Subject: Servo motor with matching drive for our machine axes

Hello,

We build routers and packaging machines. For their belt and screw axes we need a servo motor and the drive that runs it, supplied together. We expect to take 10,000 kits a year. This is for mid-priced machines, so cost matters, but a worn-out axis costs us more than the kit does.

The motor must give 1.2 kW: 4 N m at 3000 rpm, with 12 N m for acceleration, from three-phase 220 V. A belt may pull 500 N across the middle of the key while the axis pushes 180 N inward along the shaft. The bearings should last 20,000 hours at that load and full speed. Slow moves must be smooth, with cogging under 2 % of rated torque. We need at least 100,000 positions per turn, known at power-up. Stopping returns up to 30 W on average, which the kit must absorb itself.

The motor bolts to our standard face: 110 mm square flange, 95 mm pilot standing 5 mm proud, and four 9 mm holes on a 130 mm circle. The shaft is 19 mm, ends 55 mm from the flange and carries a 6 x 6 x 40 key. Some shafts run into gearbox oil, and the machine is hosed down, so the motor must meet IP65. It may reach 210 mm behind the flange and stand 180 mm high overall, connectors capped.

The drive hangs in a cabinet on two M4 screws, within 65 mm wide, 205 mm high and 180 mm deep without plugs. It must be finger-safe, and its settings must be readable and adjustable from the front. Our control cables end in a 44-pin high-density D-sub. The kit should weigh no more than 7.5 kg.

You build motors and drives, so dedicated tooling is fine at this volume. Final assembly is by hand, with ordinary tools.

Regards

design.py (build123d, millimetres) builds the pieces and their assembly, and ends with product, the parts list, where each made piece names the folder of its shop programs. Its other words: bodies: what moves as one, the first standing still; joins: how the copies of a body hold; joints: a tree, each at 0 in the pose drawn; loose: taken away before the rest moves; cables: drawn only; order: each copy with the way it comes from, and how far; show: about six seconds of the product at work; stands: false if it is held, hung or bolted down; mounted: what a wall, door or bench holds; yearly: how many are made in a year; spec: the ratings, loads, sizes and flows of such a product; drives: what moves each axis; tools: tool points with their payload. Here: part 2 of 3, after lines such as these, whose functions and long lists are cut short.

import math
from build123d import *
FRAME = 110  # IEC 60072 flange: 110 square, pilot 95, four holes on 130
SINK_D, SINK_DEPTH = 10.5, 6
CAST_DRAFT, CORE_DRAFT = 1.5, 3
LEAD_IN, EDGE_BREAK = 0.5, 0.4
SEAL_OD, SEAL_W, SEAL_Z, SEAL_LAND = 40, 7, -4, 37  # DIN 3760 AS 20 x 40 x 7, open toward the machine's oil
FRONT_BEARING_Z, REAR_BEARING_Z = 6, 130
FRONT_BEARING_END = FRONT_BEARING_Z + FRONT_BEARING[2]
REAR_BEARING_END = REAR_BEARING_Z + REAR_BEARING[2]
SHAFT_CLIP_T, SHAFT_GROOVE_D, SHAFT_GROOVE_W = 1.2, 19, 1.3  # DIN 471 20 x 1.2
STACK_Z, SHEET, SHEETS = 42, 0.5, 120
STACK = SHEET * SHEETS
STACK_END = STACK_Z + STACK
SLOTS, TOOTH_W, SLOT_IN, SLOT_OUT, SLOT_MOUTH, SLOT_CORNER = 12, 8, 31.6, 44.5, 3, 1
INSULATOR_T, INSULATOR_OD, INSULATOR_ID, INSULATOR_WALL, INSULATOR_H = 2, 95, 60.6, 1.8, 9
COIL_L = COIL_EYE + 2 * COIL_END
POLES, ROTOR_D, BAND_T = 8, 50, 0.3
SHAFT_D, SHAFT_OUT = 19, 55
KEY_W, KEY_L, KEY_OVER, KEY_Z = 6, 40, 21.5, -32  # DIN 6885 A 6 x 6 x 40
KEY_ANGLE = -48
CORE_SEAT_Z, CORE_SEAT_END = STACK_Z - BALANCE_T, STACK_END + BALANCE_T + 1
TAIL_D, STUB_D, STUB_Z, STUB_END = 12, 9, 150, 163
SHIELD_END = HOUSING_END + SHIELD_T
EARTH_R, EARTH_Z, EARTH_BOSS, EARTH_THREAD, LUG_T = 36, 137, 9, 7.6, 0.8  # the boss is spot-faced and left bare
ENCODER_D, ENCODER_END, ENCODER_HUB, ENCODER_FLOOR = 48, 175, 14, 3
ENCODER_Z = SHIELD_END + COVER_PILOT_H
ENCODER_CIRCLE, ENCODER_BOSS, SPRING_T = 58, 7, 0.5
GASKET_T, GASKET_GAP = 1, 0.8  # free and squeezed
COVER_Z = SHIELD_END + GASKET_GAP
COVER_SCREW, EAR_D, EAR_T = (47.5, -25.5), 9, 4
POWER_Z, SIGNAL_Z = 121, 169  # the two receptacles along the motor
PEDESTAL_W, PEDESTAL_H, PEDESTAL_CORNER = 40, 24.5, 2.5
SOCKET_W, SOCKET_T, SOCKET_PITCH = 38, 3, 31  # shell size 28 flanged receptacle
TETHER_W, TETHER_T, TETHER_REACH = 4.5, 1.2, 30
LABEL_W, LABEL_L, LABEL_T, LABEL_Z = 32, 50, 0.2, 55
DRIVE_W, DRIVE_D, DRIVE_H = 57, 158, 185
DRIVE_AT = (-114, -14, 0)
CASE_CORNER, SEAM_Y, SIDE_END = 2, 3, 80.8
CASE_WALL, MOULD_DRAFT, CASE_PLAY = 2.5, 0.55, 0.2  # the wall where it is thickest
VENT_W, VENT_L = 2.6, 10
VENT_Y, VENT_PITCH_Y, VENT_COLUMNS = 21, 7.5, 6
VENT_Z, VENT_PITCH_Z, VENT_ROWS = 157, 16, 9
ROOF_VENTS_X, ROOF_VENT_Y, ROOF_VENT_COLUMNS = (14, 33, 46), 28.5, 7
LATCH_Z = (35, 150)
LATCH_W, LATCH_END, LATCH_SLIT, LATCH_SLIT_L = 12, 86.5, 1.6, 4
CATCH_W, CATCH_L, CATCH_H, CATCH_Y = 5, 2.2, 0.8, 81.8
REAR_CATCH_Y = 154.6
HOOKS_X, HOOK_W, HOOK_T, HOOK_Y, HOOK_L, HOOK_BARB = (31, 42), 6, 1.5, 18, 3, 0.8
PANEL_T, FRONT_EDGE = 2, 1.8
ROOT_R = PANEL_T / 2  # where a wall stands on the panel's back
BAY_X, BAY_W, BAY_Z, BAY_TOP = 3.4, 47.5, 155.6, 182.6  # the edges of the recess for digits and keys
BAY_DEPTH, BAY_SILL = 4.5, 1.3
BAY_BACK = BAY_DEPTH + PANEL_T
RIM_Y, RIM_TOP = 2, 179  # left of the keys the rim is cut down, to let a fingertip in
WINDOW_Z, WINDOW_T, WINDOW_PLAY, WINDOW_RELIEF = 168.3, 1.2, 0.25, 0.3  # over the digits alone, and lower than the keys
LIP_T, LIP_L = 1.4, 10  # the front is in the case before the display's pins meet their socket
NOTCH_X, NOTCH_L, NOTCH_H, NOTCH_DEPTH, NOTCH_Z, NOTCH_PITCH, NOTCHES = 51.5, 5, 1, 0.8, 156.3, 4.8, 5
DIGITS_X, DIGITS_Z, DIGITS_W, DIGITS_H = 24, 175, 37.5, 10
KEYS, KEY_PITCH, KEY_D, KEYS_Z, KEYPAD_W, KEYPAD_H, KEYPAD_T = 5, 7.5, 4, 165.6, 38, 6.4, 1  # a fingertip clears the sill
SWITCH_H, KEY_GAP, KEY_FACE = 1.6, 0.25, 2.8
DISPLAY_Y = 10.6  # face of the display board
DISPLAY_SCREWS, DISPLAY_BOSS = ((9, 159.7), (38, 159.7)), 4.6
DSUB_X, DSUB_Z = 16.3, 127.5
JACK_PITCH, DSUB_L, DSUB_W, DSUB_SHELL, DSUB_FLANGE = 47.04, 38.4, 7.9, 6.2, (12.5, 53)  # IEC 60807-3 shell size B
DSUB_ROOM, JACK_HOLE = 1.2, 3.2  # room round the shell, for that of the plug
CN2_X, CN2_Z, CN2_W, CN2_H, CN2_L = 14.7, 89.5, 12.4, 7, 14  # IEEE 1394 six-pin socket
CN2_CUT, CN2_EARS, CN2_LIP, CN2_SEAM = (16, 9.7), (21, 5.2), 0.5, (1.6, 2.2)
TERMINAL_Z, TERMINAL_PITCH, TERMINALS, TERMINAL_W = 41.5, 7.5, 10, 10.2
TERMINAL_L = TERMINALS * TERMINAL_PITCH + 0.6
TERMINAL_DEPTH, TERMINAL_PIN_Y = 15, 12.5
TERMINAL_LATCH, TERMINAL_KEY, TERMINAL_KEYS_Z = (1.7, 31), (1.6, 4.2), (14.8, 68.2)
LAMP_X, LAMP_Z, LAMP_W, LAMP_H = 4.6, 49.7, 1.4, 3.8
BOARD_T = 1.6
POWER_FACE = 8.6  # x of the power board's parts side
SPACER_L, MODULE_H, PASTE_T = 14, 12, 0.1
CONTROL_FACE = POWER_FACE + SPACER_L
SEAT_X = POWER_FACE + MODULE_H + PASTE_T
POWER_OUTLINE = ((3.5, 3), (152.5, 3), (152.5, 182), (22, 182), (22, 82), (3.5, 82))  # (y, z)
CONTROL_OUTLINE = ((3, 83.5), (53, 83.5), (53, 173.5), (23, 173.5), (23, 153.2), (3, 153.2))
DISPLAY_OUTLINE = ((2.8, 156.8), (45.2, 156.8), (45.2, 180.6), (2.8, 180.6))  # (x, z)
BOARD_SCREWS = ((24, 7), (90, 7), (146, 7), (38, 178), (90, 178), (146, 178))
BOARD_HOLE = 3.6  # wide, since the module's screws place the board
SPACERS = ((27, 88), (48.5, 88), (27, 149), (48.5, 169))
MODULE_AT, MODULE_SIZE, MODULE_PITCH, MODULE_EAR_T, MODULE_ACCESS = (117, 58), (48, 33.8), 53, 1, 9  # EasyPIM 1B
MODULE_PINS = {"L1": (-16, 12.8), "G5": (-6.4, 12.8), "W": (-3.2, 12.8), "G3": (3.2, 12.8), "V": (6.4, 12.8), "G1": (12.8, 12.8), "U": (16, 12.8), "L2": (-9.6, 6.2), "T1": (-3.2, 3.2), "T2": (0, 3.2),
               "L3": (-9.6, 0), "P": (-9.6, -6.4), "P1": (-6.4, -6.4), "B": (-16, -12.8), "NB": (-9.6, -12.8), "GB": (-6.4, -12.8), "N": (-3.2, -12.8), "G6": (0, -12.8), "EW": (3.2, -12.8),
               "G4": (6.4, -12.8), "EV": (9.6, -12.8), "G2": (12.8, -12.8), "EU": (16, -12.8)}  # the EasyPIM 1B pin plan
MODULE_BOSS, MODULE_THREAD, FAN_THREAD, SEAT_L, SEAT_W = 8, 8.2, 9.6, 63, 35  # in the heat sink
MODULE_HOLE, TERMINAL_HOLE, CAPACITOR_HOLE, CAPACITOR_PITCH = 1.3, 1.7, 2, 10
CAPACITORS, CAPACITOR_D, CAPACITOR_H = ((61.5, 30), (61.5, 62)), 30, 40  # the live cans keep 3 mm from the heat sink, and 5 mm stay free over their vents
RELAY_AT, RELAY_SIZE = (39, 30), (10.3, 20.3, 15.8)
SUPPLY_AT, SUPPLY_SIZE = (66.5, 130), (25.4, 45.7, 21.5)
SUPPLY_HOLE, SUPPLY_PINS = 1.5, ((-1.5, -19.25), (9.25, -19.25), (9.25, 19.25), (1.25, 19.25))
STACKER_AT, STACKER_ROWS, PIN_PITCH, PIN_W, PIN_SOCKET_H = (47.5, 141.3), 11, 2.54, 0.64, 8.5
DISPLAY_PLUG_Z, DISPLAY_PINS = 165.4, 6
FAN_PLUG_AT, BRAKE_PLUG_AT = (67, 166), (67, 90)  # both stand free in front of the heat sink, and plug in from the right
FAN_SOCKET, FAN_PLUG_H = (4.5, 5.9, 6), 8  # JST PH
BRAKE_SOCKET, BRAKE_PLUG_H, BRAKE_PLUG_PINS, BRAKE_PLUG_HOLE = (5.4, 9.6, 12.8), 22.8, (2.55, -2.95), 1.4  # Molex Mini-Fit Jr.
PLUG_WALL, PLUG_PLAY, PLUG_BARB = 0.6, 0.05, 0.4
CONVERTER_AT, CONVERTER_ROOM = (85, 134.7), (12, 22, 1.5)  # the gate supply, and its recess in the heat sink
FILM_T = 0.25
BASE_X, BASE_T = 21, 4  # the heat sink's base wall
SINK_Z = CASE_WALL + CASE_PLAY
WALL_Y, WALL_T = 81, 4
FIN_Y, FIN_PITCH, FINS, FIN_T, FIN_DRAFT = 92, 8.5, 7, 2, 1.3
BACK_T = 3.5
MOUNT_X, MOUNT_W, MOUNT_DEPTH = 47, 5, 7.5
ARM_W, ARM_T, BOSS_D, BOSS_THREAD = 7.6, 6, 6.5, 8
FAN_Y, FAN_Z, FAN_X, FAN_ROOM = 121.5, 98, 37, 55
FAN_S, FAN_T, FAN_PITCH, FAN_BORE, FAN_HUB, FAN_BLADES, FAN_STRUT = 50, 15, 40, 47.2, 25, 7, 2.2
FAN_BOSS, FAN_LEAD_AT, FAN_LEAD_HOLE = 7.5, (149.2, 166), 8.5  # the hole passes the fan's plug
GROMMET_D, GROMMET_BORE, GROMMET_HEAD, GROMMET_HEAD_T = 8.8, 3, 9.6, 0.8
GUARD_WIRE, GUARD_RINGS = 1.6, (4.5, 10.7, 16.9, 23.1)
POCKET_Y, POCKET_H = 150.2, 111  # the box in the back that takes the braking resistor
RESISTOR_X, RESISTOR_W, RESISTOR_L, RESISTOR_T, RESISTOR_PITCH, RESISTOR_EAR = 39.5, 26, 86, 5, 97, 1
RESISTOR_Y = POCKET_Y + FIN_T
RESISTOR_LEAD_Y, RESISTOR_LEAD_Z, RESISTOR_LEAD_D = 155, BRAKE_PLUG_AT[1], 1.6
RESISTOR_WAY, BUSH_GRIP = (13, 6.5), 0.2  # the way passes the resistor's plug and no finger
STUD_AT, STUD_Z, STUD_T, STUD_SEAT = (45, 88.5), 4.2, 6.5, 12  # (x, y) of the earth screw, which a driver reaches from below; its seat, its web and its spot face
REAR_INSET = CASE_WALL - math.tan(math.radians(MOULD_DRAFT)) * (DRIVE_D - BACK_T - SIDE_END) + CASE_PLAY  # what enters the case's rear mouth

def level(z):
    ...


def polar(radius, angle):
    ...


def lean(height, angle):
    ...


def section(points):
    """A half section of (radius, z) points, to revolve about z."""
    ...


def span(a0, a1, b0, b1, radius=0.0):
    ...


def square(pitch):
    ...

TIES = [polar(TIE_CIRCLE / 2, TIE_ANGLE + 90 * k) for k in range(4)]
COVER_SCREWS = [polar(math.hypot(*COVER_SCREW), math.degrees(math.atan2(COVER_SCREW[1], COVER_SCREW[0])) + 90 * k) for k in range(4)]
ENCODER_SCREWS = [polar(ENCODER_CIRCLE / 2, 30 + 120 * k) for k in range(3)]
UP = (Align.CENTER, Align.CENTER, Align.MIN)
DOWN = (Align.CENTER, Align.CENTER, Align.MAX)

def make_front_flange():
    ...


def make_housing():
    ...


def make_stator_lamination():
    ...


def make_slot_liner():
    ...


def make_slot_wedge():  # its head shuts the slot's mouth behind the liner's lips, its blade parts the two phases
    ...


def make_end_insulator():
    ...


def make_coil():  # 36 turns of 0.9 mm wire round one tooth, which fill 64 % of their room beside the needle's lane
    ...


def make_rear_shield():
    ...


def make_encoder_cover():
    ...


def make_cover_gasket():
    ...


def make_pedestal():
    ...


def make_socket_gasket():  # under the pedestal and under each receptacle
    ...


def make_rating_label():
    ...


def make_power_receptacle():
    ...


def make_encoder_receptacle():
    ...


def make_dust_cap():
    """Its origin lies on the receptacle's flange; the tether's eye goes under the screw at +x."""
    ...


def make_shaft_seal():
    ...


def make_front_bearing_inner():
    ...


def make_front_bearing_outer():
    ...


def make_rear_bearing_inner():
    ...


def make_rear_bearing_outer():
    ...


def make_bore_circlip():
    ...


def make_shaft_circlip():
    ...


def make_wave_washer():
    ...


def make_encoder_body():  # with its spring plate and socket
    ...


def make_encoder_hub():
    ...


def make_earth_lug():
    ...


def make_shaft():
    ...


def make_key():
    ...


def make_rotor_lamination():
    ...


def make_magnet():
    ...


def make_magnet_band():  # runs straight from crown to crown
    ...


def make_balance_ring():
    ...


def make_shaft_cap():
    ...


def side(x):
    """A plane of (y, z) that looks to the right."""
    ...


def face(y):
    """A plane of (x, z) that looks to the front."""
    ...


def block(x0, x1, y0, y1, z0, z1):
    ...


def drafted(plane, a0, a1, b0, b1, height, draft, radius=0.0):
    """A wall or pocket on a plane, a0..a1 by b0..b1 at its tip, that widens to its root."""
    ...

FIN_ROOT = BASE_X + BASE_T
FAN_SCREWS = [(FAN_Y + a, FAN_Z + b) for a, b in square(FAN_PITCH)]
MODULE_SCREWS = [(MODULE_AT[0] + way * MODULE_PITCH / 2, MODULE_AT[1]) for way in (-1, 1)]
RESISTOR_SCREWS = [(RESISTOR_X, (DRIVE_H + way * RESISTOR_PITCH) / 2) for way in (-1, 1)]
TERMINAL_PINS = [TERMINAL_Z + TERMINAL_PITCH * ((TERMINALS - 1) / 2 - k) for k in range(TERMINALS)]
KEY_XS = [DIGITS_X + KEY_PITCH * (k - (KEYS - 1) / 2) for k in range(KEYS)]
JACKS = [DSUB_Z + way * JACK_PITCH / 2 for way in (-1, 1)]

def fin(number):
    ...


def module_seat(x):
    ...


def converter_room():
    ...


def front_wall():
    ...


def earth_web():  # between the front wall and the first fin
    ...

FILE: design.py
def make_heat_sink():
    reach, back, middle = DRIVE_W - BASE_X, DRIVE_D - BACK_T, DRIVE_H / 2
    fins = [fin(k) for k in range(FINS)]
    with BuildPart() as sink:
        # fins, cut down under the fan
        add(fins)
        add(drafted(side(DRIVE_W + 1), FIN_Y + FIN_PITCH / 2, POCKET_Y - 2, FAN_Z - FAN_ROOM / 2, FAN_Z + FAN_ROOM / 2, FAN_X - 1 - DRIVE_W - 1, FIN_DRAFT), mode=Mode.SUBTRACT)
        # base wall, front wall, back plate and the resistor's box
        add(drafted(side(BASE_X), WALL_Y, DRIVE_D + 1, SINK_Z + lean(BASE_T, FIN_DRAFT), DRIVE_H - SINK_Z - lean(BASE_T, FIN_DRAFT), BASE_T, FIN_DRAFT))
        add(front_wall())
        add(drafted(side(BASE_X), back, DRIVE_D + 1, lean(reach, FIN_DRAFT), DRIVE_H - lean(reach, FIN_DRAFT), reach, FIN_DRAFT))
        add(drafted(side(BASE_X), POCKET_Y, DRIVE_D + 1, middle - POCKET_H / 2, middle + POCKET_H / 2, reach, FIN_DRAFT))
        left = BASE_X - REAR_INSET
        add(drafted(side(BASE_X), back, DRIVE_D + 1, REAR_INSET + lean(left, FIN_DRAFT), DRIVE_H - REAR_INSET - lean(left, FIN_DRAFT), -left, FIN_DRAFT))
        split(bisect_by=face(DRIVE_D), keep=Keep.TOP)
        # seats and catches for the case's latches
        for z in LATCH_Z:
            add(drafted(side(DRIVE_W + 1), WALL_Y - 2, WALL_Y + WALL_T + 2, z - LATCH_W / 2 - 0.3, z + LATCH_W / 2 + 0.3, -SINK_Z - 1, CORE_DRAFT), mode=Mode.SUBTRACT)
            for root, way, y in ((DRIVE_W - SINK_Z, 1, CATCH_Y), (REAR_INSET, -1, REAR_CATCH_Y)):
                with BuildSketch(level(z - CATCH_W / 2)):
                    Polygon((root, y), (root + way * (CATCH_H + CASE_PLAY), y + CATCH_L - 0.8), (root + way * (CATCH_H + CASE_PLAY), y + CATCH_L - 0.05), (root, y + CATCH_L), align=None)
                extrude(amount=CATCH_W, dir=(0, 0, 1))
        # arms and bosses for the power board, and the module's seat
        for y, z in BOARD_SCREWS:
            if y < WALL_Y:
                add(drafted(side(BASE_X), y - ARM_W / 2, WALL_Y + 3, z - ARM_W / 2 + 0.2, z + ARM_W / 2 - 0.2, ARM_T, CORE_DRAFT, 2.5))
        with Locations(*[side(POWER_FACE) * Pos(y, z) for y, z in BOARD_SCREWS]):
            Cone(BOSS_D / 2, BOSS_D / 2 + lean(BASE_X - POWER_FACE, 2), BASE_X - POWER_FACE, align=UP)
            Cylinder(1.5, BOSS_THREAD, align=UP, mode=Mode.SUBTRACT)
        add(module_seat(SEAT_X))
        add(converter_room(), mode=Mode.SUBTRACT)
        for places, height in ((FAN_SCREWS, FAN_X - FIN_ROOT), (MODULE_SCREWS, MODULE_BOSS)):
            with Locations(*[side(FIN_ROOT) * Pos(y, z) for y, z in places]):
                Cone(FAN_BOSS / 2 + lean(height, CAST_DRAFT), FAN_BOSS / 2, height, align=UP)
        add(drafted(side(FIN_ROOT), WALL_Y + 1, MODULE_SCREWS[0][0], MODULE_AT[1] - FAN_BOSS / 2 + 0.5, MODULE_AT[1] + FAN_BOSS / 2 - 0.5, MODULE_BOSS, CORE_DRAFT))
        with Locations(*[side(SEAT_X) * Pos(y, z) for y, z in MODULE_SCREWS]):
            Cylinder(2, MODULE_THREAD, align=UP, mode=Mode.SUBTRACT)
        with Locations(*[side(FAN_X) * Pos(y, z) for y, z in FAN_SCREWS]):
            Cylinder(2, FAN_THREAD, align=DOWN, mode=Mode.SUBTRACT)
        # the earth screw's seat in the foot
        add(earth_web())
        with Locations((*STUD_AT, STUD_Z)):
            Cylinder(STUD_SEAT / 2, STUD_Z, align=DOWN, mode=Mode.SUBTRACT)
            Cylinder(2, STUD_T + 1, align=UP, mode=Mode.SUBTRACT)
        with Locations(side(BASE_X) * Pos(*FAN_LEAD_AT)):
            Cylinder(FAN_LEAD_HOLE / 2, BASE_T, align=UP, mode=Mode.SUBTRACT)
        add(back_openings(), mode=Mode.SUBTRACT)
        with Locations(*[face(back) * Pos(x, z) for x, z in RESISTOR_SCREWS]):
            Cylinder(1.5, back - POCKET_Y + 0.6, align=UP, mode=Mode.SUBTRACT)
    return sink.part


def back_openings():
    """What the die's rear slide forms: the two mounting slots, and the resistor's pocket with a way for its leads."""
    behind, middle, half = face(DRIVE_D + 1), DRIVE_H / 2, RESISTOR_W / 2 + 1.5
    slots = [drafted(behind, MOUNT_X - MOUNT_W / 2, MOUNT_X + MOUNT_W / 2, z - MOUNT_DEPTH, z + MOUNT_DEPTH, BACK_T + 2, CORE_DRAFT, MOUNT_W / 2 - 0.1) for z in (0, DRIVE_H)]
    return [*slots,
            drafted(behind, RESISTOR_X - half, RESISTOR_X + half, middle - RESISTOR_L / 2 - 0.8, middle + RESISTOR_L / 2 + 0.8, DRIVE_D + 1 - RESISTOR_Y, CORE_DRAFT, 1),
            drafted(behind, RESISTOR_X - half + 1, RESISTOR_X + half - 1, middle - RESISTOR_PITCH / 2 - 4.5, middle + RESISTOR_PITCH / 2 + 4.5, BACK_T + 1, CORE_DRAFT, 1),
            drafted(behind, BASE_X - RESISTOR_WAY[0], RESISTOR_X, RESISTOR_LEAD_Z - RESISTOR_WAY[1] / 2, RESISTOR_LEAD_Z + RESISTOR_WAY[1] / 2, DRIVE_D + 1 - RESISTOR_Y, CORE_DRAFT, 1)]


def case_room():
    """The inside of the case, which widens from the end of its right wall to both mouths."""
    inside = (CASE_WALL, DRIVE_W - CASE_WALL, CASE_WALL, DRIVE_H - CASE_WALL)
    return [drafted(face(SEAM_Y), *inside, SEAM_Y - SIDE_END, MOULD_DRAFT, 0.5), drafted(face(DRIVE_D), *inside, DRIVE_D - SIDE_END, MOULD_DRAFT, 0.5)]


def make_case():
    with BuildPart() as case:
        extrude(face(SEAM_Y) * span(0, DRIVE_W, 0, DRIVE_H, CASE_CORNER), SEAM_Y - DRIVE_D)
        # open round the heat sink, but for two latches
        edge = BASE_X - CASE_PLAY
        with BuildSketch(level(-1)):
            Polygon((edge, SIDE_END), (DRIVE_W + 1, SIDE_END), (DRIVE_W + 1, DRIVE_D), (edge - lean(DRIVE_D - SIDE_END, MOULD_DRAFT), DRIVE_D), align=None)
        extrude(amount=DRIVE_H + 2, mode=Mode.SUBTRACT)
        add([block(DRIVE_W - CASE_WALL - 1, DRIVE_W, SIDE_END, LATCH_END, z - LATCH_W / 2, z + LATCH_W / 2) for z in LATCH_Z])
        add(case_room(), mode=Mode.SUBTRACT)
        # right wall: vents, the latches' eyes and their slits
        with BuildSketch(side(DRIVE_W)):
            with Locations(*[(VENT_Y + a * VENT_PITCH_Y, VENT_Z - b * VENT_PITCH_Z) for a in range(VENT_COLUMNS) for b in range(VENT_ROWS)]):
                SlotOverall(VENT_L, VENT_W, rotation=90)
            with Locations(*[(CATCH_Y + CATCH_L / 2 - 0.1, z) for z in LATCH_Z]):
                Rectangle(CATCH_L + 0.4, CATCH_W + 1.5)
            with Locations(*[(SIDE_END, z + way * (LATCH_W + LATCH_SLIT) / 2) for z in LATCH_Z for way in (-1, 1)]):
                SlotOverall(2 * LATCH_SLIT_L, LATCH_SLIT)
        extrude(amount=-CASE_WALL - 1, mode=Mode.SUBTRACT)
        with BuildSketch(side(0)):  # eyes for the rear catches
            with Locations(*[(REAR_CATCH_Y + CATCH_L / 2 - 0.1, z) for z in LATCH_Z]):
                Rectangle(CATCH_L + 0.4, CATCH_W + 1.5)
        extrude(amount=CASE_WALL + 1, mode=Mode.SUBTRACT)
        # roof and floor: vents and eyes for the front's hooks
        with BuildSketch(level(0), level(DRIVE_H - CASE_WALL - 1)):
            with Locations(*[(x, ROOF_VENT_Y + k * VENT_PITCH_Y) for x in ROOF_VENTS_X for k in range(ROOF_VENT_COLUMNS)]):
                SlotOverall(VENT_L, VENT_W)
            with Locations(*[(x, HOOK_Y + HOOK_L / 2 + 0.1) for x in HOOKS_X]):
                Rectangle(HOOK_W + 0.6, HOOK_L + 0.4)
        extrude(amount=CASE_WALL + 1, mode=Mode.SUBTRACT)
        add(block(FRONT_INSET - CASE_PLAY, BAY_W + PANEL_T + 2 * CASE_PLAY, 0, BAY_BACK + CASE_PLAY, DRIVE_H - CASE_WALL - 1, DRIVE_H), mode=Mode.SUBTRACT)
    return case.part


FRONT_INSET = CASE_WALL - lean(SIDE_END - SEAM_Y, MOULD_DRAFT) + CASE_PLAY  # what enters the case's mouth


def terminal_outline(play=0.0):
    left, right, half = POWER_FACE - play, POWER_FACE + TERMINAL_W + play, TERMINAL_L / 2 + play
    parts = [span(left, right, TERMINAL_Z - half, TERMINAL_Z + half), span(left - TERMINAL_LATCH[0], right, TERMINAL_Z - TERMINAL_LATCH[1] / 2 - play, TERMINAL_Z + TERMINAL_LATCH[1] / 2 + play),
             *[span(left, right + TERMINAL_KEY[0], z - TERMINAL_KEY[1] / 2 - play, z + TERMINAL_KEY[1] / 2 + play) for z in TERMINAL_KEYS_Z]]
    with BuildSketch() as outline:
        add(parts)
    return outline.sketch


def d_shape(grow):
    """The D of the D-sub's shell, with its long side to the right."""
    w, l = DSUB_W / 2 + grow, DSUB_L / 2 + grow
    with BuildSketch() as shape:
        Polygon((DSUB_X + w, DSUB_Z - l - 0.4), (DSUB_X + w, DSUB_Z + l + 0.4), (DSUB_X - w, DSUB_Z + l + 0.4 - lean(2 * w, 10)), (DSUB_X - w, DSUB_Z - l - 0.4 + lean(2 * w, 10)), align=None)
        fillet(shape.vertices(), 2.5 + grow)
    return shape.sketch


def dsub_opening():
    """Clear of the plug's shell, and drawn out to the jack screws at both ends."""
    w, neck, long = DSUB_W / 2 + DSUB_ROOM, JACK_HOLE / 2, DSUB_L / 2 - 0.5
    end = [(w, long), (neck, JACK_PITCH / 2 - neck), (-neck, JACK_PITCH / 2 - neck), (-w, long - lean(2 * w, 10))]
    with BuildSketch() as opening:
        Polygon(*end, *[(x, -z) for x, z in reversed(end)], align=None)
        fillet([v for v in opening.vertices() if abs(v.X) > 2 * neck], 3)
        SlotCenterToCenter(JACK_PITCH, JACK_HOLE, rotation=90)
    return Pos(DSUB_X, DSUB_Z) * opening.sketch


def hook_outline(root):
    """A snap hook of the front in (y, height above the drive's foot)."""
    out, barb = FRONT_INSET + lean(HOOK_Y, MOULD_DRAFT), HOOK_BARB + CASE_PLAY
    end = HOOK_Y + 0.1 + HOOK_L
    return [(root, out), (HOOK_Y, out), (HOOK_Y + 0.05, out - barb), (HOOK_Y + 0.7, out - barb), (end, out + 0.2), (end, out + HOOK_T - 0.1), (root, out + HOOK_T + 0.2)]


def hooks():  # one at the front's foot and one at its top
    reach = HOOK_Y + HOOK_L + 1
    half = HOOK_W / 2 - lean(reach, MOULD_DRAFT)
    with BuildPart() as pair:
        with BuildSketch(side(0)):
            Polygon(*hook_outline(PANEL_T), align=None)
            Polygon(*[(y, DRIVE_H - z) for y, z in reversed(hook_outline(BAY_BACK))], align=None)
            add(span(PANEL_T, SEAM_Y, FRONT_INSET, FRONT_INSET + HOOK_T))
        extrude(amount=HOOK_W / 2, both=True)
        add(drafted(face(0), -half, half, 0, DRIVE_H, -reach, MOULD_DRAFT), mode=Mode.INTERSECT)
    return pair.part


def lip(x, z0, z1):  # locates the front in the case
    with BuildPart() as one:
        add(drafted(face(PANEL_T), x, x + LIP_T, z0, z1, -LIP_L, MOULD_DRAFT))
        chamfer(one.edges().group_by(Axis.Y)[-1].filter_by(Axis.Z), LEAD_IN)
    return one.part


def make_front():
    cut_outs, snaps = [terminal_outline(0.3), dsub_opening()], hooks()
    lips = [lip(*where) for where in ((FRONT_INSET, 6, 44), (FRONT_INSET, 98, 150), (DRIVE_W - FRONT_INSET - LIP_T, 6, 176))]
    with BuildPart() as front:
        extrude(face(0) * span(0, DRIVE_W, 0, DRIVE_H, CASE_CORNER), -SEAM_Y)
        fillet(front.edges().group_by(Axis.Y)[0], FRONT_EDGE)
        extrude(face(PANEL_T) * span(FRONT_INSET, DRIVE_W - FRONT_INSET, FRONT_INSET, DRIVE_H - FRONT_INSET, 0.5), -SEAM_Y, mode=Mode.SUBTRACT)
        add(lips)
        roots = front.edges().filter_by(Axis.Z).filter_by_position(Axis.Y, PANEL_T, PANEL_T)
        fillet(roots.filter_by_position(Axis.X, FRONT_INSET + LIP_T, DRIVE_W - FRONT_INSET - LIP_T), ROOT_R)
        # the recess for digits and keys
        add(drafted(face(PANEL_T), FRONT_INSET, BAY_W + PANEL_T, BAY_Z - BAY_SILL, DRIVE_H - 0.1, -BAY_DEPTH, 1))
        roots = front.edges().filter_by(Axis.Z).filter_by_position(Axis.Y, PANEL_T - 0.01, PANEL_T + 0.01)
        fillet(roots.filter_by_position(Axis.X, BAY_W + PANEL_T, BAY_W + PANEL_T + 0.2), 0.8 * ROOT_R)
        add(drafted(face(0), BAY_X, BAY_W, BAY_Z, BAY_TOP, -BAY_DEPTH, 1), mode=Mode.SUBTRACT)
        add(block(0, BAY_X + 1, 0, RIM_Y, BAY_Z, RIM_TOP), mode=Mode.SUBTRACT)
        with BuildSketch(face(BAY_DEPTH)):  # for the digits and keys
            with Locations((DIGITS_X, DIGITS_Z)):
                Rectangle(DIGITS_W + 0.5, DIGITS_H + 0.5)
            with Locations(*[(x, KEYS_Z) for x in KEY_XS]):
                Circle(KEY_D / 2 + 0.25)
        extrude(amount=-PANEL_T, mode=Mode.SUBTRACT)
        with Locations(*[face(DISPLAY_Y) * Pos(x, z) for x, z in DISPLAY_SCREWS]):
            Cone(DISPLAY_BOSS / 2, DISPLAY_BOSS / 2 + 0.1, DISPLAY_Y - BAY_BACK, align=UP)
            Cone(0.9, 0.85, 5.4, align=UP, mode=Mode.SUBTRACT)
        # openings for the sockets and the charge lamp
        with BuildSketch(face(0)):
            add(cut_outs)
            with Locations((CN2_X, CN2_Z)):
                Rectangle(*CN2_CUT)
                Rectangle(*CN2_EARS)
            with Locations((LAMP_X, LAMP_Z)):
                SlotOverall(LAMP_H, LAMP_W, rotation=90)
        extrude(amount=-PANEL_T, mode=Mode.SUBTRACT)
        with BuildSketch(face(0)):
            with Locations(*[(NOTCH_X, NOTCH_Z + k * NOTCH_PITCH) for k in range(NOTCHES)]):
                SlotOverall(NOTCH_L + 1, NOTCH_H)
        extrude(amount=-NOTCH_DEPTH, mode=Mode.SUBTRACT)
        with Locations(*[(x, 0, 0) for x in HOOKS_X]):
            add(snaps)
    return front.part


def make_window():  # its rim is glued to the recess's floor; behind, it is hollowed to clear the digits
    with BuildPart() as window:
        add(drafted(face(BAY_DEPTH), BAY_X + WINDOW_PLAY, BAY_W - WINDOW_PLAY, WINDOW_Z, BAY_TOP - WINDOW_PLAY, WINDOW_T, 1, 0.5))
        with BuildSketch(face(BAY_DEPTH)):
            with Locations((DIGITS_X, DIGITS_Z)):
                Rectangle(DIGITS_W + 0.5, DIGITS_H + 0.5)
        extrude(amount=WINDOW_RELIEF, mode=Mode.SUBTRACT)
    return window.part


def make_keypad():  # z points to the front
    with BuildPart() as keypad:
        with BuildSketch():
            RectangleRounded(KEYPAD_W, KEYPAD_H, 1.5)
        extrude(amount=-KEYPAD_T)
        with GridLocations(KEY_PITCH, 0, KEYS, 1):
            Cone(KEY_D / 2, KEY_D / 2 - 0.1, BAY_BACK - KEY_FACE, align=UP)
            Cone(1.1, 1.3, DISPLAY_Y - SWITCH_H - KEY_GAP - BAY_BACK, align=DOWN)
        fillet(keypad.edges().group_by(Axis.Z)[-1], 0.6)
    return keypad.part


def make_insulating_sheet():  # lies in (y, z) of the drive
    outline = span(WALL_Y - 0.5, DRIVE_D - BACK_T - 1, 12, DRIVE_H - 12, 3)
    with BuildPart() as sheet:
        with BuildSketch():
            add(outline)
            with Locations(MODULE_AT):
                RectangleRounded(MODULE_PITCH + 11, MODULE_SIZE[1] + 2.2, 2, mode=Mode.SUBTRACT)
            with Locations(FAN_LEAD_AT):
                Circle(FAN_LEAD_HOLE / 2 + 1, mode=Mode.SUBTRACT)
            with Locations((CONVERTER_AT[0] - 2, CONVERTER_AT[1])):
                RectangleRounded(CONVERTER_ROOM[0] + 4, CONVERTER_ROOM[1], 1, mode=Mode.SUBTRACT)
        extrude(amount=FILM_T)
    return sheet.part


def bare_board(outline, holes):
    with BuildPart() as board:
        with BuildSketch() as shape:
            Polygon(*outline, align=None)
            fillet(shape.vertices(), 1)
            for d, places in holes:
                with Locations(*places):
                    Circle(d / 2, mode=Mode.SUBTRACT)
        extrude(amount=BOARD_T, dir=(0, 0, 1))
    return board.part


def make_power_board():  # in (y, z) of the drive
    return bare_board(POWER_OUTLINE, [
        (BOARD_HOLE, BOARD_SCREWS), (3.2, SPACERS), (MODULE_ACCESS, MODULE_SCREWS),
        (MODULE_HOLE, [(MODULE_AT[0] + a, MODULE_AT[1] + b) for a, b in MODULE_PINS.values()]),
        (TERMINAL_HOLE, [(TERMINAL_PIN_Y, z) for z in TERMINAL_PINS]),
        (BRAKE_PLUG_HOLE, [(BRAKE_PLUG_AT[0], BRAKE_PLUG_AT[1] + b) for b in BRAKE_PLUG_PINS]),
        (SUPPLY_HOLE, [(SUPPLY_AT[0] + a, SUPPLY_AT[1] + b) for a, b in SUPPLY_PINS]),
        (CAPACITOR_HOLE, [(y, z + way * CAPACITOR_PITCH / 2) for y, z in CAPACITORS for way in (-1, 1)])])


def make_control_board():  # in (-y, z) of the drive
    return bare_board([(-y, z) for y, z in reversed(CONTROL_OUTLINE)], [(3.2, [(-y, z) for y, z in SPACERS])])


def make_display_board():  # in (x, z) of the drive
    return bare_board(DISPLAY_OUTLINE, [(2.4, DISPLAY_SCREWS)])


def module_outline():
    with BuildSketch() as outline:
        RectangleRounded(*MODULE_SIZE, 2)
        with GridLocations(MODULE_PITCH, 0, 2, 1):
            Circle(5.5, mode=Mode.SUBTRACT)
    return outline.sketch


def make_power_module():  # its pins point down into the board, its copper base up; the spring ears are drawn pulled down on the seat
    with BuildPart() as pin:
        Box(PIN_W, PIN_W, 3.5, align=DOWN)
        chamfer(pin.edges().group_by(Axis.Z)[0], 0.2)
    with BuildPart() as module:
        extrude(module_outline(), MODULE_H)
        with BuildSketch(level(MODULE_H + PASTE_T)):
            RectangleRounded(MODULE_PITCH + 9.8, 12, 3)
            with GridLocations(MODULE_PITCH, 0, 2, 1):
                Circle(2.15, mode=Mode.SUBTRACT)
            add(module_outline(), mode=Mode.SUBTRACT)
        extrude(amount=-MODULE_EAR_T)
        with Locations(*MODULE_PINS.values()):
            add(pin.part)
    return module.part


def make_thermal_paste():
    with BuildPart() as paste:
        with BuildSketch():
            RectangleRounded(MODULE_PITCH - 12, MODULE_SIZE[1] - 4, 2)
        extrude(amount=PASTE_T)
    return paste.part


def make_bus_capacitor():
    r = CAPACITOR_D / 2
    with BuildPart() as capacitor:
        revolve(section([(0, 0), (r - 1, 0), (r, 1), (r, 3), (r - 0.8, 4), (r, 5), (r, CAPACITOR_H - 1), (r - 1, CAPACITOR_H), (r - 3, CAPACITOR_H), (r - 3, CAPACITOR_H - 0.3), (0, CAPACITOR_H - 0.3)]), Axis.Z)
        with GridLocations(0, CAPACITOR_PITCH, 1, 2):
            Box(1.5, 0.8, 4, align=DOWN)
    return capacitor.part


def cased(width, length, height, edge=0.4):
    with BuildPart() as part:
        Box(width, length, height, align=UP)
        chamfer(part.edges().group_by(Axis.Z)[-1], edge)
    return part.part


def make_precharge_relay():  # solder pins left off
    return cased(*RELAY_SIZE)


def make_auxiliary_supply():  # solder pins left off
    return cased(*SUPPLY_SIZE)


def make_digits():  # solder pads left off
    with BuildPart() as digits:
        Box(DIGITS_W, DIGITS_H, DISPLAY_Y - BAY_DEPTH, align=UP)
        with BuildSketch(level(DISPLAY_Y - BAY_DEPTH)):
            with GridLocations(DIGITS_W / 5, 0, 5, 1):
                with GridLocations(0, 3.3, 1, 3):
                    Rectangle(2.6, 0.6)
                with GridLocations(3.6, 3.3, 2, 2):
                    Rectangle(0.6, 2.5)
        extrude(amount=-0.2, mode=Mode.SUBTRACT)
    return digits.part


def make_key_switch():
    with BuildPart() as switch:
        Box(3, 2.5, SWITCH_H - 0.4, align=UP)
        Cylinder(0.75, SWITCH_H, align=UP)
    return switch.part


def pin_strip(columns, rows, base, length):
    with BuildPart() as strip:
        Box(columns * PIN_PITCH, rows * PIN_PITCH, base, align=UP)
        with GridLocations(PIN_PITCH, PIN_PITCH, columns, rows):
            Box(PIN_W, PIN_W, base + length, align=UP)
    return strip.part


def socket_strip(columns, rows):
    with BuildPart() as strip:
        Box(columns * PIN_PITCH, rows * PIN_PITCH, PIN_SOCKET_H, align=UP)
        with Locations((0, 0, 2)):
            with GridLocations(PIN_PITCH, PIN_PITCH, columns, rows):
                Box(PIN_W, PIN_W, PIN_SOCKET_H, align=UP, mode=Mode.SUBTRACT)  # the contacts lie on the pins
    return strip.part


def make_stacking_header():
    return pin_strip(2, STACKER_ROWS, SPACER_L - PIN_SOCKET_H, 6)


def make_stacking_socket():
    return socket_strip(2, STACKER_ROWS)


DISPLAY_PLUG_BASE = CONTROL_OUTLINE[3][0] - DISPLAY_Y - BOARD_T - 0.3
DISPLAY_PLUG_X = CONTROL_FACE - PIN_PITCH / 2


def make_display_header():
    return pin_strip(1, DISPLAY_PINS, DISPLAY_PLUG_BASE, 6)


def make_display_socket():
    return socket_strip(1, DISPLAY_PINS)


def wire_socket(width, length, height, pins=()):  # its keying is left off
    """An upright two-way header, with an eye in one wall for the plug's barb."""
    with BuildPart() as socket:
        Box(width, length, height, align=UP)
        with Locations((0, 0, height)):
            Box(width - 2 * PLUG_WALL, length - 2 * PLUG_WALL, 0.75 * height, align=DOWN, mode=Mode.SUBTRACT)
        with Locations((width / 2, 0, height - 1.5)):
            Box(2 * PLUG_WALL, length / 2, 1.6, align=DOWN, mode=Mode.SUBTRACT)
        for y in pins:
            with Locations((0, y)):
                Cylinder(0.55, 3.5, align=DOWN)
    return socket.part


def wire_plug(width, length, height, top):  # the contacts are left off
    nose, catch = width / 2 - PLUG_WALL - PLUG_PLAY, height - 1.5 - PLUG_PLAY
    with BuildPart() as plug:
        with Locations((0, 0, height)):
            Box(2 * nose, length - 2 * (PLUG_WALL + PLUG_PLAY), 0.75 * height - PLUG_PLAY, align=DOWN)
            chamfer(plug.edges().group_by(Axis.Z)[0], 0.3)
            Box(width, length, top - height, align=UP)
        with BuildSketch(Plane.XZ):
            Polygon((nose, catch - 1.4), (nose + PLUG_PLAY + PLUG_BARB, catch - 0.3), (nose + PLUG_PLAY + PLUG_BARB, catch), (nose, catch), align=None)
        extrude(amount=length / 4 - 0.2, both=True)
    return plug.part


def make_fan_socket():  # solder pins left off
    return wire_socket(*FAN_SOCKET)


def make_fan_plug():
    return wire_plug(*FAN_SOCKET, FAN_PLUG_H)


def make_resistor_socket():
    return wire_socket(*BRAKE_SOCKET, BRAKE_PLUG_PINS)


def make_resistor_plug():
    return wire_plug(*BRAKE_SOCKET, BRAKE_PLUG_H)

def make_terminal_header():
    outside, inside = terminal_outline(), terminal_outline(-0.9)
    middle = POWER_FACE + TERMINAL_W / 2
    with BuildPart() as header:
        extrude(face(0) * outside, -SEAM_Y)
        extrude(face(0) * span(POWER_FACE, POWER_FACE + TERMINAL_W, TERMINAL_Z - TERMINAL_L / 2, TERMINAL_Z + TERMINAL_L / 2), -TERMINAL_DEPTH)
        extrude(face(0) * inside, 0.8 - SEAM_Y, mode=Mode.SUBTRACT)
        extrude(face(0) * span(POWER_FACE + 0.9, POWER_FACE + TERMINAL_W - 0.9, TERMINAL_Z - TERMINAL_L / 2 + 0.9, TERMINAL_Z + TERMINAL_L / 2 - 0.9), -10, mode=Mode.SUBTRACT)
        add([block(middle + 1.5, POWER_FACE + TERMINAL_W, 0.5, 10, z - TERMINAL_PITCH / 2 - 0.4, z - TERMINAL_PITCH / 2 + 0.4) for z in TERMINAL_PINS[:-1]])
        add([block(middle - 0.6, middle + 0.6, 3, 10, z - 0.6, z + 0.6) for z in TERMINAL_PINS])
        add([block(POWER_FACE - 3.5, POWER_FACE, TERMINAL_PIN_Y - 0.55, TERMINAL_PIN_Y + 0.55, z - 0.55, z + 0.55) for z in TERMINAL_PINS])
    return header.part


def make_dsub_shell():
    outside, inside = d_shape(0), d_shape(-0.7)
    with BuildPart() as shell:
        with BuildSketch(face(PANEL_T)):
            with Locations((DSUB_X, DSUB_Z)):
                RectangleRounded(*DSUB_FLANGE, 1)
        extrude(amount=-1)
        extrude(face(PANEL_T) * outside, DSUB_SHELL)
        fillet(shell.edges().group_by(Axis.Y)[0], 0.4)
        with Locations(*[face(PANEL_T) * Pos(DSUB_X, z) for z in JACKS]):
            Cylinder(2.6, 5.5, align=DOWN)
            Cylinder(1.42, 5.5, align=DOWN, mode=Mode.SUBTRACT)
        extrude(face(PANEL_T + 1) * inside, DSUB_SHELL + 1, mode=Mode.SUBTRACT)
    return shell.part


def make_dsub_insert():  # solder tails left off
    inside, nose = d_shape(-0.7), PANEL_T - DSUB_SHELL + 0.1
    contacts = [(DSUB_X + 1.98 * row, DSUB_Z + 2.29 * (k - 7) + shift) for row, count, shift in ((1, 15, 0.57), (0, 15, -0.57), (-1, 14, 0.57)) for k in range(count)]
    with BuildPart() as insert:
        extrude(face(PANEL_T + 1) * inside, PANEL_T + 1 - nose)
        add(block(DSUB_X - DSUB_FLANGE[0] / 2, CONTROL_FACE, PANEL_T + 1, 12, DSUB_Z - 20, DSUB_Z + 20))
        with Locations(*[face(nose) * Pos(x, z) for x, z in contacts]):
            Cylinder(0.55, 5, align=DOWN, mode=Mode.SUBTRACT)
    return insert.part


def make_jack_screw():
    with BuildPart() as screw:
        with BuildSketch():
            RegularPolygon(4.75 / 2, 6, major_radius=False, rotation=30)
        extrude(amount=DSUB_SHELL - PANEL_T)
        Cylinder(1.42, 6.5, align=DOWN)
        with Locations((0, 0, 0.6)):
            Cylinder(1.3, 5, align=UP, mode=Mode.SUBTRACT)
    return screw.part


def cn2_outline(inset):
    w, h = CN2_W / 2 - inset, CN2_H / 2 - inset
    with BuildSketch() as shape:
        with Locations((CN2_X, CN2_Z)):
            Polygon((w, -h), (w, h), (2.4 - w, h), (-w, h - 2.4), (-w, 2.4 - h), (2.4 - w, -h), align=None)
        fillet(shape.vertices(), 0.9 - inset)
    return shape.sketch


def make_encoder_socket_shell():  # solder tails left off
    outside, inside = cn2_outline(0), cn2_outline(0.4)
    w, h = CN2_W / 2, CN2_H / 2
    lips = [span(2.6 - w, w - 1, -h - CN2_LIP, h + CN2_LIP), span(0, w + CN2_LIP, 1 - h, h - 1), span(0.2 - w - CN2_SEAM[0], 0, -CN2_SEAM[1] / 2, CN2_SEAM[1] / 2)]
    with BuildPart() as shell:
        extrude(face(-0.3) * outside, -CN2_L)
        with BuildSketch(face(-0.3)):  # three flared lips, and the folded seam at its nose
            with Locations((CN2_X, CN2_Z)):
                add(lips)
        extrude(amount=-0.6)
        add(block(CN2_X + CN2_W / 2 - 0.2, CONTROL_FACE, 4, CN2_L - 0.3, CN2_Z - 2.5, CN2_Z + 2.5))
        extrude(face(-0.3) * inside, -CN2_L, mode=Mode.SUBTRACT)
    return shell.part


def make_encoder_socket_insert():
    inside = cn2_outline(0.4)
    with BuildPart() as insert:
        extrude(face(CN2_L - 0.3) * inside, 5)
        add(block(CN2_X - 3.2, CN2_X + 4, 1.2, CN2_L - 1, CN2_Z - 0.8, CN2_Z + 0.8))
    return insert.part


def make_spacer():
    with BuildPart() as spacer:
        with BuildSketch():
            RegularPolygon(5.5 / 2, 6, major_radius=False)
            Circle(1.5, mode=Mode.SUBTRACT)
        extrude(amount=SPACER_L)
    return spacer.part


def make_grommet():  # goes over the fan's leads by a slit, which is left off
    with BuildPart() as grommet:
        Cylinder(GROMMET_D / 2, BASE_T, align=UP)
        chamfer(grommet.edges().sort_by(Axis.Z)[-1], 0.3)
        Cylinder(GROMMET_HEAD / 2, GROMMET_HEAD_T, align=DOWN)
        Hole(GROMMET_BORE / 2)
    return grommet.part


def make_lead_bush():  # lies in (y, z) of the drive; its slit is left off
    half = (RESISTOR_WAY[1] + BUSH_GRIP) / 2
    with BuildPart() as bush:
        with BuildSketch():
            Polygon((RESISTOR_Y, -half), (DRIVE_D, -half - lean(DRIVE_D - RESISTOR_Y, CORE_DRAFT)), (DRIVE_D, half + lean(DRIVE_D - RESISTOR_Y, CORE_DRAFT)), (RESISTOR_Y, half), align=None)
            with Locations((RESISTOR_LEAD_Y, 0)):
                SlotCenterToCenter(RESISTOR_LEAD_D + 0.4, RESISTOR_LEAD_D, rotation=90, mode=Mode.SUBTRACT)
        extrude(amount=BASE_T)
    return bush.part


def make_braking_resistor():
    step = DRIVE_D - BACK_T - RESISTOR_Y
    with BuildPart() as resistor:
        Box(RESISTOR_W, RESISTOR_L, RESISTOR_T, align=UP)
        chamfer(resistor.edges().filter_by(Axis.Y).group_by(Axis.Z)[-1], 1)
        with BuildSketch(level(step)):
            RectangleRounded(RESISTOR_W - 6, RESISTOR_PITCH + 8, 2)
            with GridLocations(0, RESISTOR_PITCH, 1, 2):
                Circle(1.7, mode=Mode.SUBTRACT)
        extrude(amount=RESISTOR_EAR)
    return resistor.part


def make_fan_frame():
    with BuildPart() as frame:
        with BuildSketch():
            RectangleRounded(FAN_S, FAN_S, 4)
            Circle(FAN_BORE / 2, mode=Mode.SUBTRACT)
            with Locations(*square(FAN_PITCH)):
                Circle(2.15, mode=Mode.SUBTRACT)
        extrude(amount=FAN_T)
        with BuildSketch():
            Circle(FAN_HUB / 2)
            with PolarLocations((FAN_HUB + FAN_BORE) / 4, 3, 90):
                Rectangle((FAN_BORE - FAN_HUB) / 2 + 2, 3.8)
        extrude(amount=FAN_STRUT)
        Cylinder(4, FAN_T - 4, align=UP)  # bearing tube
    return frame.part


def make_fan_rotor():
    low, high, tip = FAN_STRUT + 0.4, FAN_T - 0.5, FAN_BORE / 2 - 0.7
    with BuildPart() as blade:
        for r, pitch in ((FAN_HUB / 2 - 3, 58), (tip + 1, 36)):
            c, s = polar(1, pitch)
            half = (high - low - 0.8) / s / 2 * 0.94
            with BuildSketch(Plane((r, 0, (low + high) / 2), (0, c, s), (1, 0, 0))):
                with BuildLine():
                    ThreePointArc((-half, 0), (0, half * 0.14 + 0.8), (half, 0))
                    ThreePointArc((half, 0), (0, half * 0.14), (-half, 0))
                make_face()
        loft()
        with Locations((0, 0, low)):
            Cylinder(tip, high - low, align=UP, mode=Mode.INTERSECT)
    with BuildPart() as rotor:
        with Locations((0, 0, low)):
            Cylinder(FAN_HUB / 2, high - low, align=UP)
        fillet(rotor.edges().group_by(Axis.Z)[-1], 1)
        with PolarLocations(0, FAN_BLADES):
            add(blade.part)
        Cylinder(4.05, FAN_T - 3.95, align=UP, mode=Mode.SUBTRACT)
    return rotor.part


def make_fan_guard():
    r, eye = GUARD_WIRE / 2, FAN_PITCH / math.sqrt(2)
    start, end = GUARD_RINGS[0] - 1.5, eye - 2.2 - r
    with BuildPart() as guard:
        with Locations((0, 0, 3 * r - 0.4)):
            for ring in GUARD_RINGS:
                Torus(ring, r)
        with Locations((0, 0, r)):
            with PolarLocations((start + end) / 2, 4, 45):
                Cylinder(r - 0.02, end - start, rotation=(0, 90, 0))
            with PolarLocations(eye, 4, 45):
                Torus(2.2 + r, r)
    return guard.part


# ================================================================ screws
WASHER_T = 0.8  # screws in metal that have no lock washer go in with thread-locker


def captive_washer(head, washer):
    """The outline of a lock washer under a head, which takes up its thickness of the screw's length."""
    return [(head / 2 + 0.2, 0), (head / 2 + 0.2, washer - 0.1), (head / 2 - 0.3, washer - 0.1), (head / 2 - 0.3, washer)] if washer else []


def socket_screw(d, length, washer=0.0):  # ISO 4762
    head, key = {4: (7, 3), 5: (8.5, 4)}[d]
    tip, top = washer - length, washer + d
    with BuildPart() as screw:
        revolve(section([(0, tip), (0.38 * d, tip), (d / 2, tip + 0.12 * d), (d / 2, 0), *captive_washer(head, washer), (head / 2, washer), (head / 2, top - 0.1 * d), (head / 2 - 0.1 * d, top), (0, top)]), Axis.Z)
        with BuildSketch(level(top)):
            RegularPolygon(key / 2, 6, major_radius=False)
        extrude(amount=-0.55 * d, mode=Mode.SUBTRACT)
    return screw.part


def pan_screw(d, length, washer=0.0):  # ISO 7045
    head, high = {2.2: (4.2, 1.8), 3: (5.6, 2.4), 4: (8, 3.1)}[d]
    tip = washer - length
    with BuildPart() as screw:
        revolve(section([(0, tip), (0.38 * d, tip), (d / 2, tip + 0.12 * d), (d / 2, 0), *captive_washer(head, washer), (head / 2, washer), (head / 2, washer + 0.45 * high),
                         (0.44 * head, washer + 0.78 * high), (0.3 * head, washer + high), (0, washer + high)]), Axis.Z)
        with BuildSketch(level(washer + high)):
            Rectangle(0.52 * head, 0.12 * head)
            Rectangle(0.12 * head, 0.52 * head)
        extrude(amount=-0.6 * high, mode=Mode.SUBTRACT)
    return screw.part


def make_tie_screw():
    return socket_screw(5, 16, WASHER_T)


def make_cover_screw():
    return socket_screw(4, 10)


def make_encoder_centre_screw():
    return socket_screw(4, 12)


def make_pedestal_screw():
    return pan_screw(3, 35, WASHER_T)


def make_receptacle_screw():
    return pan_screw(3, 10, WASHER_T)


def make_short_screw():
    return pan_screw(3, 6)


def make_board_screw():
    return pan_screw(3, 8, WASHER_T)


def make_earth_screw():
    return pan_screw(4, 8, WASHER_T)


def make_module_screw():
    return pan_screw(4, 8)


def make_fan_screw():
    return pan_screw(4, 25)


def make_display_screw():
    return pan_screw(2.2, 6.5)


# ================================================================ places
AXIS_Z = FRAME / 2
MOTOR = Location(Plane((0, 0, AXIS_Z), (-1, 0, 0), (0, 1, 0)))
ROTOR = MOTOR * Rot(0, 0, KEY_ANGLE)
FLIP = Rot(180, 0, 0)
PEDESTAL_Z = FRAME + GASKET_GAP
POWER_SEAT = PEDESTAL_Z + PEDESTAL_H + GASKET_GAP
SQUEEZE = (GASKET_T - GASKET_GAP) / 2
TETHER_ANGLE = 225
RECEPTACLES = ((POWER_Z, POWER_SEAT), (SIGNAL_Z, PEDESTAL_Z))
RECEPTACLE_SCREWS = [[Pos(x, y + dy, seat + SOCKET_T + TETHER_T * (45 + 90 * k == TETHER_ANGLE)) for k, (x, dy) in enumerate(square(SOCKET_PITCH))] for y, seat in RECEPTACLES]
DRIVE = Pos(DRIVE_AT)
ON_POWER = DRIVE * Location(side(POWER_FACE))
ON_CONTROL = DRIVE * Location(Plane((CONTROL_FACE, 0, 0), (0, -1, 0), (-1, 0, 0)))
ON_DISPLAY = DRIVE * Location(face(DISPLAY_Y))
UNDER = Pos(0, 0, -BOARD_T)
ON_FAN = DRIVE * Location(side(FAN_X)) * Pos(FAN_Y, FAN_Z)
ON_BACK = DRIVE * Location(Plane((RESISTOR_X, RESISTOR_Y, DRIVE_H / 2), (-1, 0, 0), (0, 1, 0)))

if __name__ == "__main__":
    stator_lamination, rotor_lamination, liner, insulator, coil, magnet = make_stator_lamination(), make_rotor_lamination(), make_slot_liner(), make_end_insulator(), make_coil(), make_magnet()
    gasket, dust_cap, capacitor, key_switch, spacer, jack_screw = make_socket_gasket(), make_dust_cap(), make_bus_capacitor(), make_key_switch(), make_spacer(), make_jack_screw()
    tie_screw, cover_screw, pedestal_screw, receptacle_screw = make_tie_screw(), make_cover_screw(), make_pedestal_screw(), make_receptacle_screw()
    short_screw, board_screw, module_screw, fan_screw, display_screw = make_short_screw(), make_board_screw(), make_module_screw(), make_fan_screw(), make_display_screw()
    earth_screw, wedge, balance_ring = make_earth_screw(), make_slot_wedge(), make_balance_ring()
    assembly = Compound(children=[
        MOTOR * make_housing(),  # Housing-1
        MOTOR * make_front_flange(),  # Front flange-1
        MOTOR * make_rear_shield(),  # Rear shield-1
        MOTOR * make_encoder_cover(),  # Encoder cover-1
        MOTOR * Pos(0, 0, SHIELD_END - SQUEEZE) * make_cover_gasket(),  # Cover gasket-1
        *[MOTOR * Pos(0, 0, STACK_END - (k + 1) * SHEET) * stator_lamination for k in range(SHEETS)],  # Stator lamination
        *[MOTOR * Rot(0, 0, (k + 0.5) * 360 / SLOTS) * Pos(0, 0, STACK_Z - INSULATOR_T) * liner for k in range(SLOTS)],  # Slot liner
        MOTOR * Pos(0, 0, STACK_Z) * FLIP * insulator,  # End insulator-1
        MOTOR * Pos(0, 0, STACK_END) * insulator,  # End insulator-2
        *[MOTOR * Rot(0, 0, k * 360 / SLOTS) * Pos(0, 0, STACK_Z + STACK / 2) * coil for k in range(SLOTS)],  # Coil
        *[MOTOR * Rot(0, 0, (k + 0.5) * 360 / SLOTS) * Pos(0, 0, STACK_Z + (STACK - COIL_L) / 2) * wedge for k in range(SLOTS)],  # Slot wedge
        MOTOR * Pos(0, 0, FRONT_BEARING_Z) * make_front_bearing_outer(),  # Front bearing outer ring-1
        MOTOR * Pos(0, 0, FRONT_BEARING_Z) * make_front_bearing_inner(),  # Front bearing inner ring-1
        MOTOR * Pos(0, 0, REAR_BEARING_Z) * make_rear_bearing_outer(),  # Rear bearing outer ring-1
        MOTOR * Pos(0, 0, REAR_BEARING_Z) * make_rear_bearing_inner(),  # Rear bearing inner ring-1
        MOTOR * Pos(0, 0, FRONT_BEARING_END) * make_bore_circlip(),  # Bore circlip-1
        MOTOR * Pos(0, 0, FRONT_BEARING_Z - SHAFT_CLIP_T) * make_shaft_circlip(),  # Shaft circlip-1
        MOTOR * Pos(0, 0, REAR_BEARING_END) * make_wave_washer(),  # Wave washer-1
        MOTOR * Pos(0, 0, SEAL_Z + SEAL_W) * FLIP * make_shaft_seal(),  # Shaft seal-1
        ROTOR * make_shaft(),  # Shaft-1
        *[ROTOR * Pos(0, 0, STACK_Z + k * SHEET) * rotor_lamination for k in range(SHEETS)],  # Rotor lamination
        *[ROTOR * Rot(0, 0, k * 360 / POLES) * Pos(0, 0, STACK_Z) * magnet for k in range(POLES)],  # Magnet
        ROTOR * Pos(0, 0, STACK_Z) * make_magnet_band(),  # Magnet band-1
        *[ROTOR * Pos(0, 0, z) * balance_ring for z in (STACK_END, CORE_SEAT_Z)],  # Balance ring
        ROTOR * Location(Plane((0, KEY_OVER - SHAFT_D / 2 - KEY_W, KEY_Z), (0, 0, 1), (0, 1, 0))) * make_key(),  # Key-1
        ROTOR * Pos(0, 0, -SHAFT_OUT) * make_shaft_cap(),  # Shaft cap-1
        MOTOR * make_encoder_body(),  # Encoder body-1
        MOTOR * make_encoder_hub(),  # Encoder hub-1
        MOTOR * Pos(0, 0, STUB_END + ENCODER_FLOOR) * make_encoder_centre_screw(),  # Encoder centre screw-1
        MOTOR * Pos(0, EARTH_R, EARTH_Z) * FLIP * make_earth_lug(),  # Earth lug-1
        MOTOR * Pos(0, EARTH_R, EARTH_Z - LUG_T) * FLIP * earth_screw,  # Earth screw-1
        *[MOTOR * Pos(x, y, SINK_DEPTH) * FLIP * tie_screw for x, y in TIES],  # Tie screw
        *[MOTOR * Pos(x, y, SHIELD_END) * tie_screw for x, y in TIES],  # Tie screw
        *[MOTOR * Pos(x, y, COVER_Z + EAR_T) * cover_screw for x, y in COVER_SCREWS],  # Cover screw
        *[MOTOR * Pos(x, y, ENCODER_Z + SPRING_T) * short_screw for x, y in ENCODER_SCREWS],  # Short screw
        Pos(0, POWER_Z, PEDESTAL_Z) * make_pedestal(),  # Pedestal-1
        *[Pos(0, y, top - GASKET_T + SQUEEZE) * gasket for y, top in ((POWER_Z, PEDESTAL_Z), (POWER_Z, POWER_SEAT), (SIGNAL_Z, PEDESTAL_Z))],  # Socket gasket
        Pos(0, POWER_Z, POWER_SEAT) * make_power_receptacle(),  # Power receptacle-1
        Pos(0, SIGNAL_Z, PEDESTAL_Z) * make_encoder_receptacle(),  # Encoder receptacle-1
        *[Pos(0, y, seat + SOCKET_T) * Rot(0, 0, TETHER_ANGLE) * dust_cap for y, seat in RECEPTACLES],  # Dust cap
        *[place * pedestal_screw for place in RECEPTACLE_SCREWS[0]],  # Pedestal screw
        *[place * receptacle_screw for place in RECEPTACLE_SCREWS[1]],  # Receptacle screw
        Pos(0, LABEL_Z, FRAME) * make_rating_label(),  # Rating label-1
        DRIVE * make_heat_sink(),  # Heat sink-1
        DRIVE * make_case(),  # Case-1
        DRIVE * make_front(),  # Front-1
        DRIVE * make_window(),  # Window-1
        DRIVE * Location(face(BAY_BACK)) * Pos(DIGITS_X, KEYS_Z) * make_keypad(),  # Keypad-1
        DRIVE * Location(side(BASE_X - FILM_T)) * make_insulating_sheet(),  # Insulating sheet-1
        ON_POWER * UNDER * make_power_board(),  # Power board-1
        ON_POWER * Pos(MODULE_AT) * make_power_module(),  # Power module-1
        ON_POWER * Pos(*MODULE_AT, MODULE_H) * make_thermal_paste(),  # Thermal paste-1
        *[ON_POWER * Pos(at) * capacitor for at in CAPACITORS],  # Bus capacitor
        ON_POWER * Pos(RELAY_AT) * make_precharge_relay(),  # Precharge relay-1
        ON_POWER * Pos(SUPPLY_AT) * make_auxiliary_supply(),  # Auxiliary supply-1
        ON_POWER * Pos(STACKER_AT) * make_stacking_header(),  # Stacking header-1
        ON_POWER * Pos(FAN_PLUG_AT) * make_fan_socket(),  # Fan socket-1
        ON_POWER * Pos(FAN_PLUG_AT) * make_fan_plug(),  # Fan plug-1
        ON_POWER * Pos(BRAKE_PLUG_AT) * make_resistor_socket(),  # Resistor socket-1
        ON_POWER * Pos(BRAKE_PLUG_AT) * make_resistor_plug(),  # Resistor plug-1
        DRIVE * make_terminal_header(),  # Terminal header-1
        *[ON_POWER * Pos(at) * spacer for at in SPACERS],  # Spacer
        ON_CONTROL * UNDER * make_control_board(),  # Control board-1
        ON_CONTROL * Pos(-STACKER_AT[0], STACKER_AT[1]) * make_stacking_socket(),  # Stacking socket-1
        DRIVE * Location(face(CONTROL_OUTLINE[3][0] + PIN_SOCKET_H)) * Pos(DISPLAY_PLUG_X, DISPLAY_PLUG_Z) * make_display_socket(),  # Display socket-1
        DRIVE * make_dsub_shell(),  # D-sub shell-1
        DRIVE * make_dsub_insert(),  # D-sub insert-1
        *[DRIVE * Location(face(0)) * Pos(DSUB_X, z) * jack_screw for z in JACKS],  # Jack screw
        DRIVE * make_encoder_socket_shell(),  # Encoder socket shell-1
        DRIVE * make_encoder_socket_insert(),  # Encoder socket insert-1
        ON_DISPLAY * UNDER * make_display_board(),  # Display board-1
        ON_DISPLAY * Pos(DIGITS_X, DIGITS_Z) * make_digits(),  # Digits-1
        *[ON_DISPLAY * Pos(x, KEYS_Z) * key_switch for x in KEY_XS],  # Key switch
        ON_DISPLAY * UNDER * Pos(DISPLAY_PLUG_X, DISPLAY_PLUG_Z) * FLIP * make_display_header(),  # Display header-1
        *[ON_DISPLAY * UNDER * Pos(at) * FLIP * display_screw for at in DISPLAY_SCREWS],  # Display screw
        *[ON_POWER * UNDER * Pos(at) * FLIP * board_screw for at in BOARD_SCREWS],  # Board screw
        *[ON_POWER * UNDER * Pos(at) * FLIP * short_screw for at in SPACERS],  # Short screw
        *[ON_POWER * Pos(y, z, SPACER_L + BOARD_T) * short_screw for y, z in SPACERS],  # Short screw
        *[ON_POWER * Pos(y, z, MODULE_H + PASTE_T - MODULE_EAR_T) * FLIP * module_screw for y, z in MODULE_SCREWS],  # Module screw
        ON_FAN * make_fan_frame(),  # Fan frame-1
        ON_FAN * make_fan_rotor(),  # Fan rotor-1
        ON_FAN * Pos(0, 0, FAN_T) * make_fan_guard(),  # Fan guard-1
        *[ON_FAN * Pos(a, b, FAN_T + GUARD_WIRE) * fan_screw for a, b in square(FAN_PITCH)],  # Fan screw
        DRIVE * Location(side(BASE_X)) * Pos(FAN_LEAD_AT) * make_grommet(),  # Grommet-1
        DRIVE * Location(side(BASE_X)) * Pos(0, RESISTOR_LEAD_Z) * make_lead_bush(),  # Lead bush-1
        DRIVE * Pos(*STUD_AT, STUD_Z) * FLIP * earth_screw,  # Earth screw-2
        ON_BACK * make_braking_resistor(),  # Braking resistor-1
        *[ON_BACK * Pos(0, way * RESISTOR_PITCH / 2, DRIVE_D - BACK_T - RESISTOR_Y + RESISTOR_EAR) * short_screw for way in (-1, 1)],  # Short screw
    ])


# ================================================================ product
def copies(piece, last, first=1):
    return [f"{piece}-{k}" for k in range(first, last + 1)]


def in_motor(x, y, z):
    return [-x, z, AXIS_Z + y]


def in_drive(x, y, z):
    return [DRIVE_AT[0] + x, DRIVE_AT[1] + y, DRIVE_AT[2] + z]


def made(folder, material, finish, **more):
    return {"folder": folder, "material": material, "finish": finish, **more}


def bought(name, material, finish, grams, **more):
    return {"bought": name, "material": material, "finish": finish, "grams": grams, **more}


def thread(male, d, pitch, start, end):
    return {"male": male, "d": d, "pitch": pitch, "from": list(start), "to": list(end)}


def washer_screw(d, length, pitch, washer, grams, head="pan"):
    return bought(f"{head} head screw M{d} x {length} with captive {washer} washer", "steel", "zinc steel", grams, threads=[thread(True, d, pitch, (0, 0, 0), (0, 0, WASHER_T - length))])
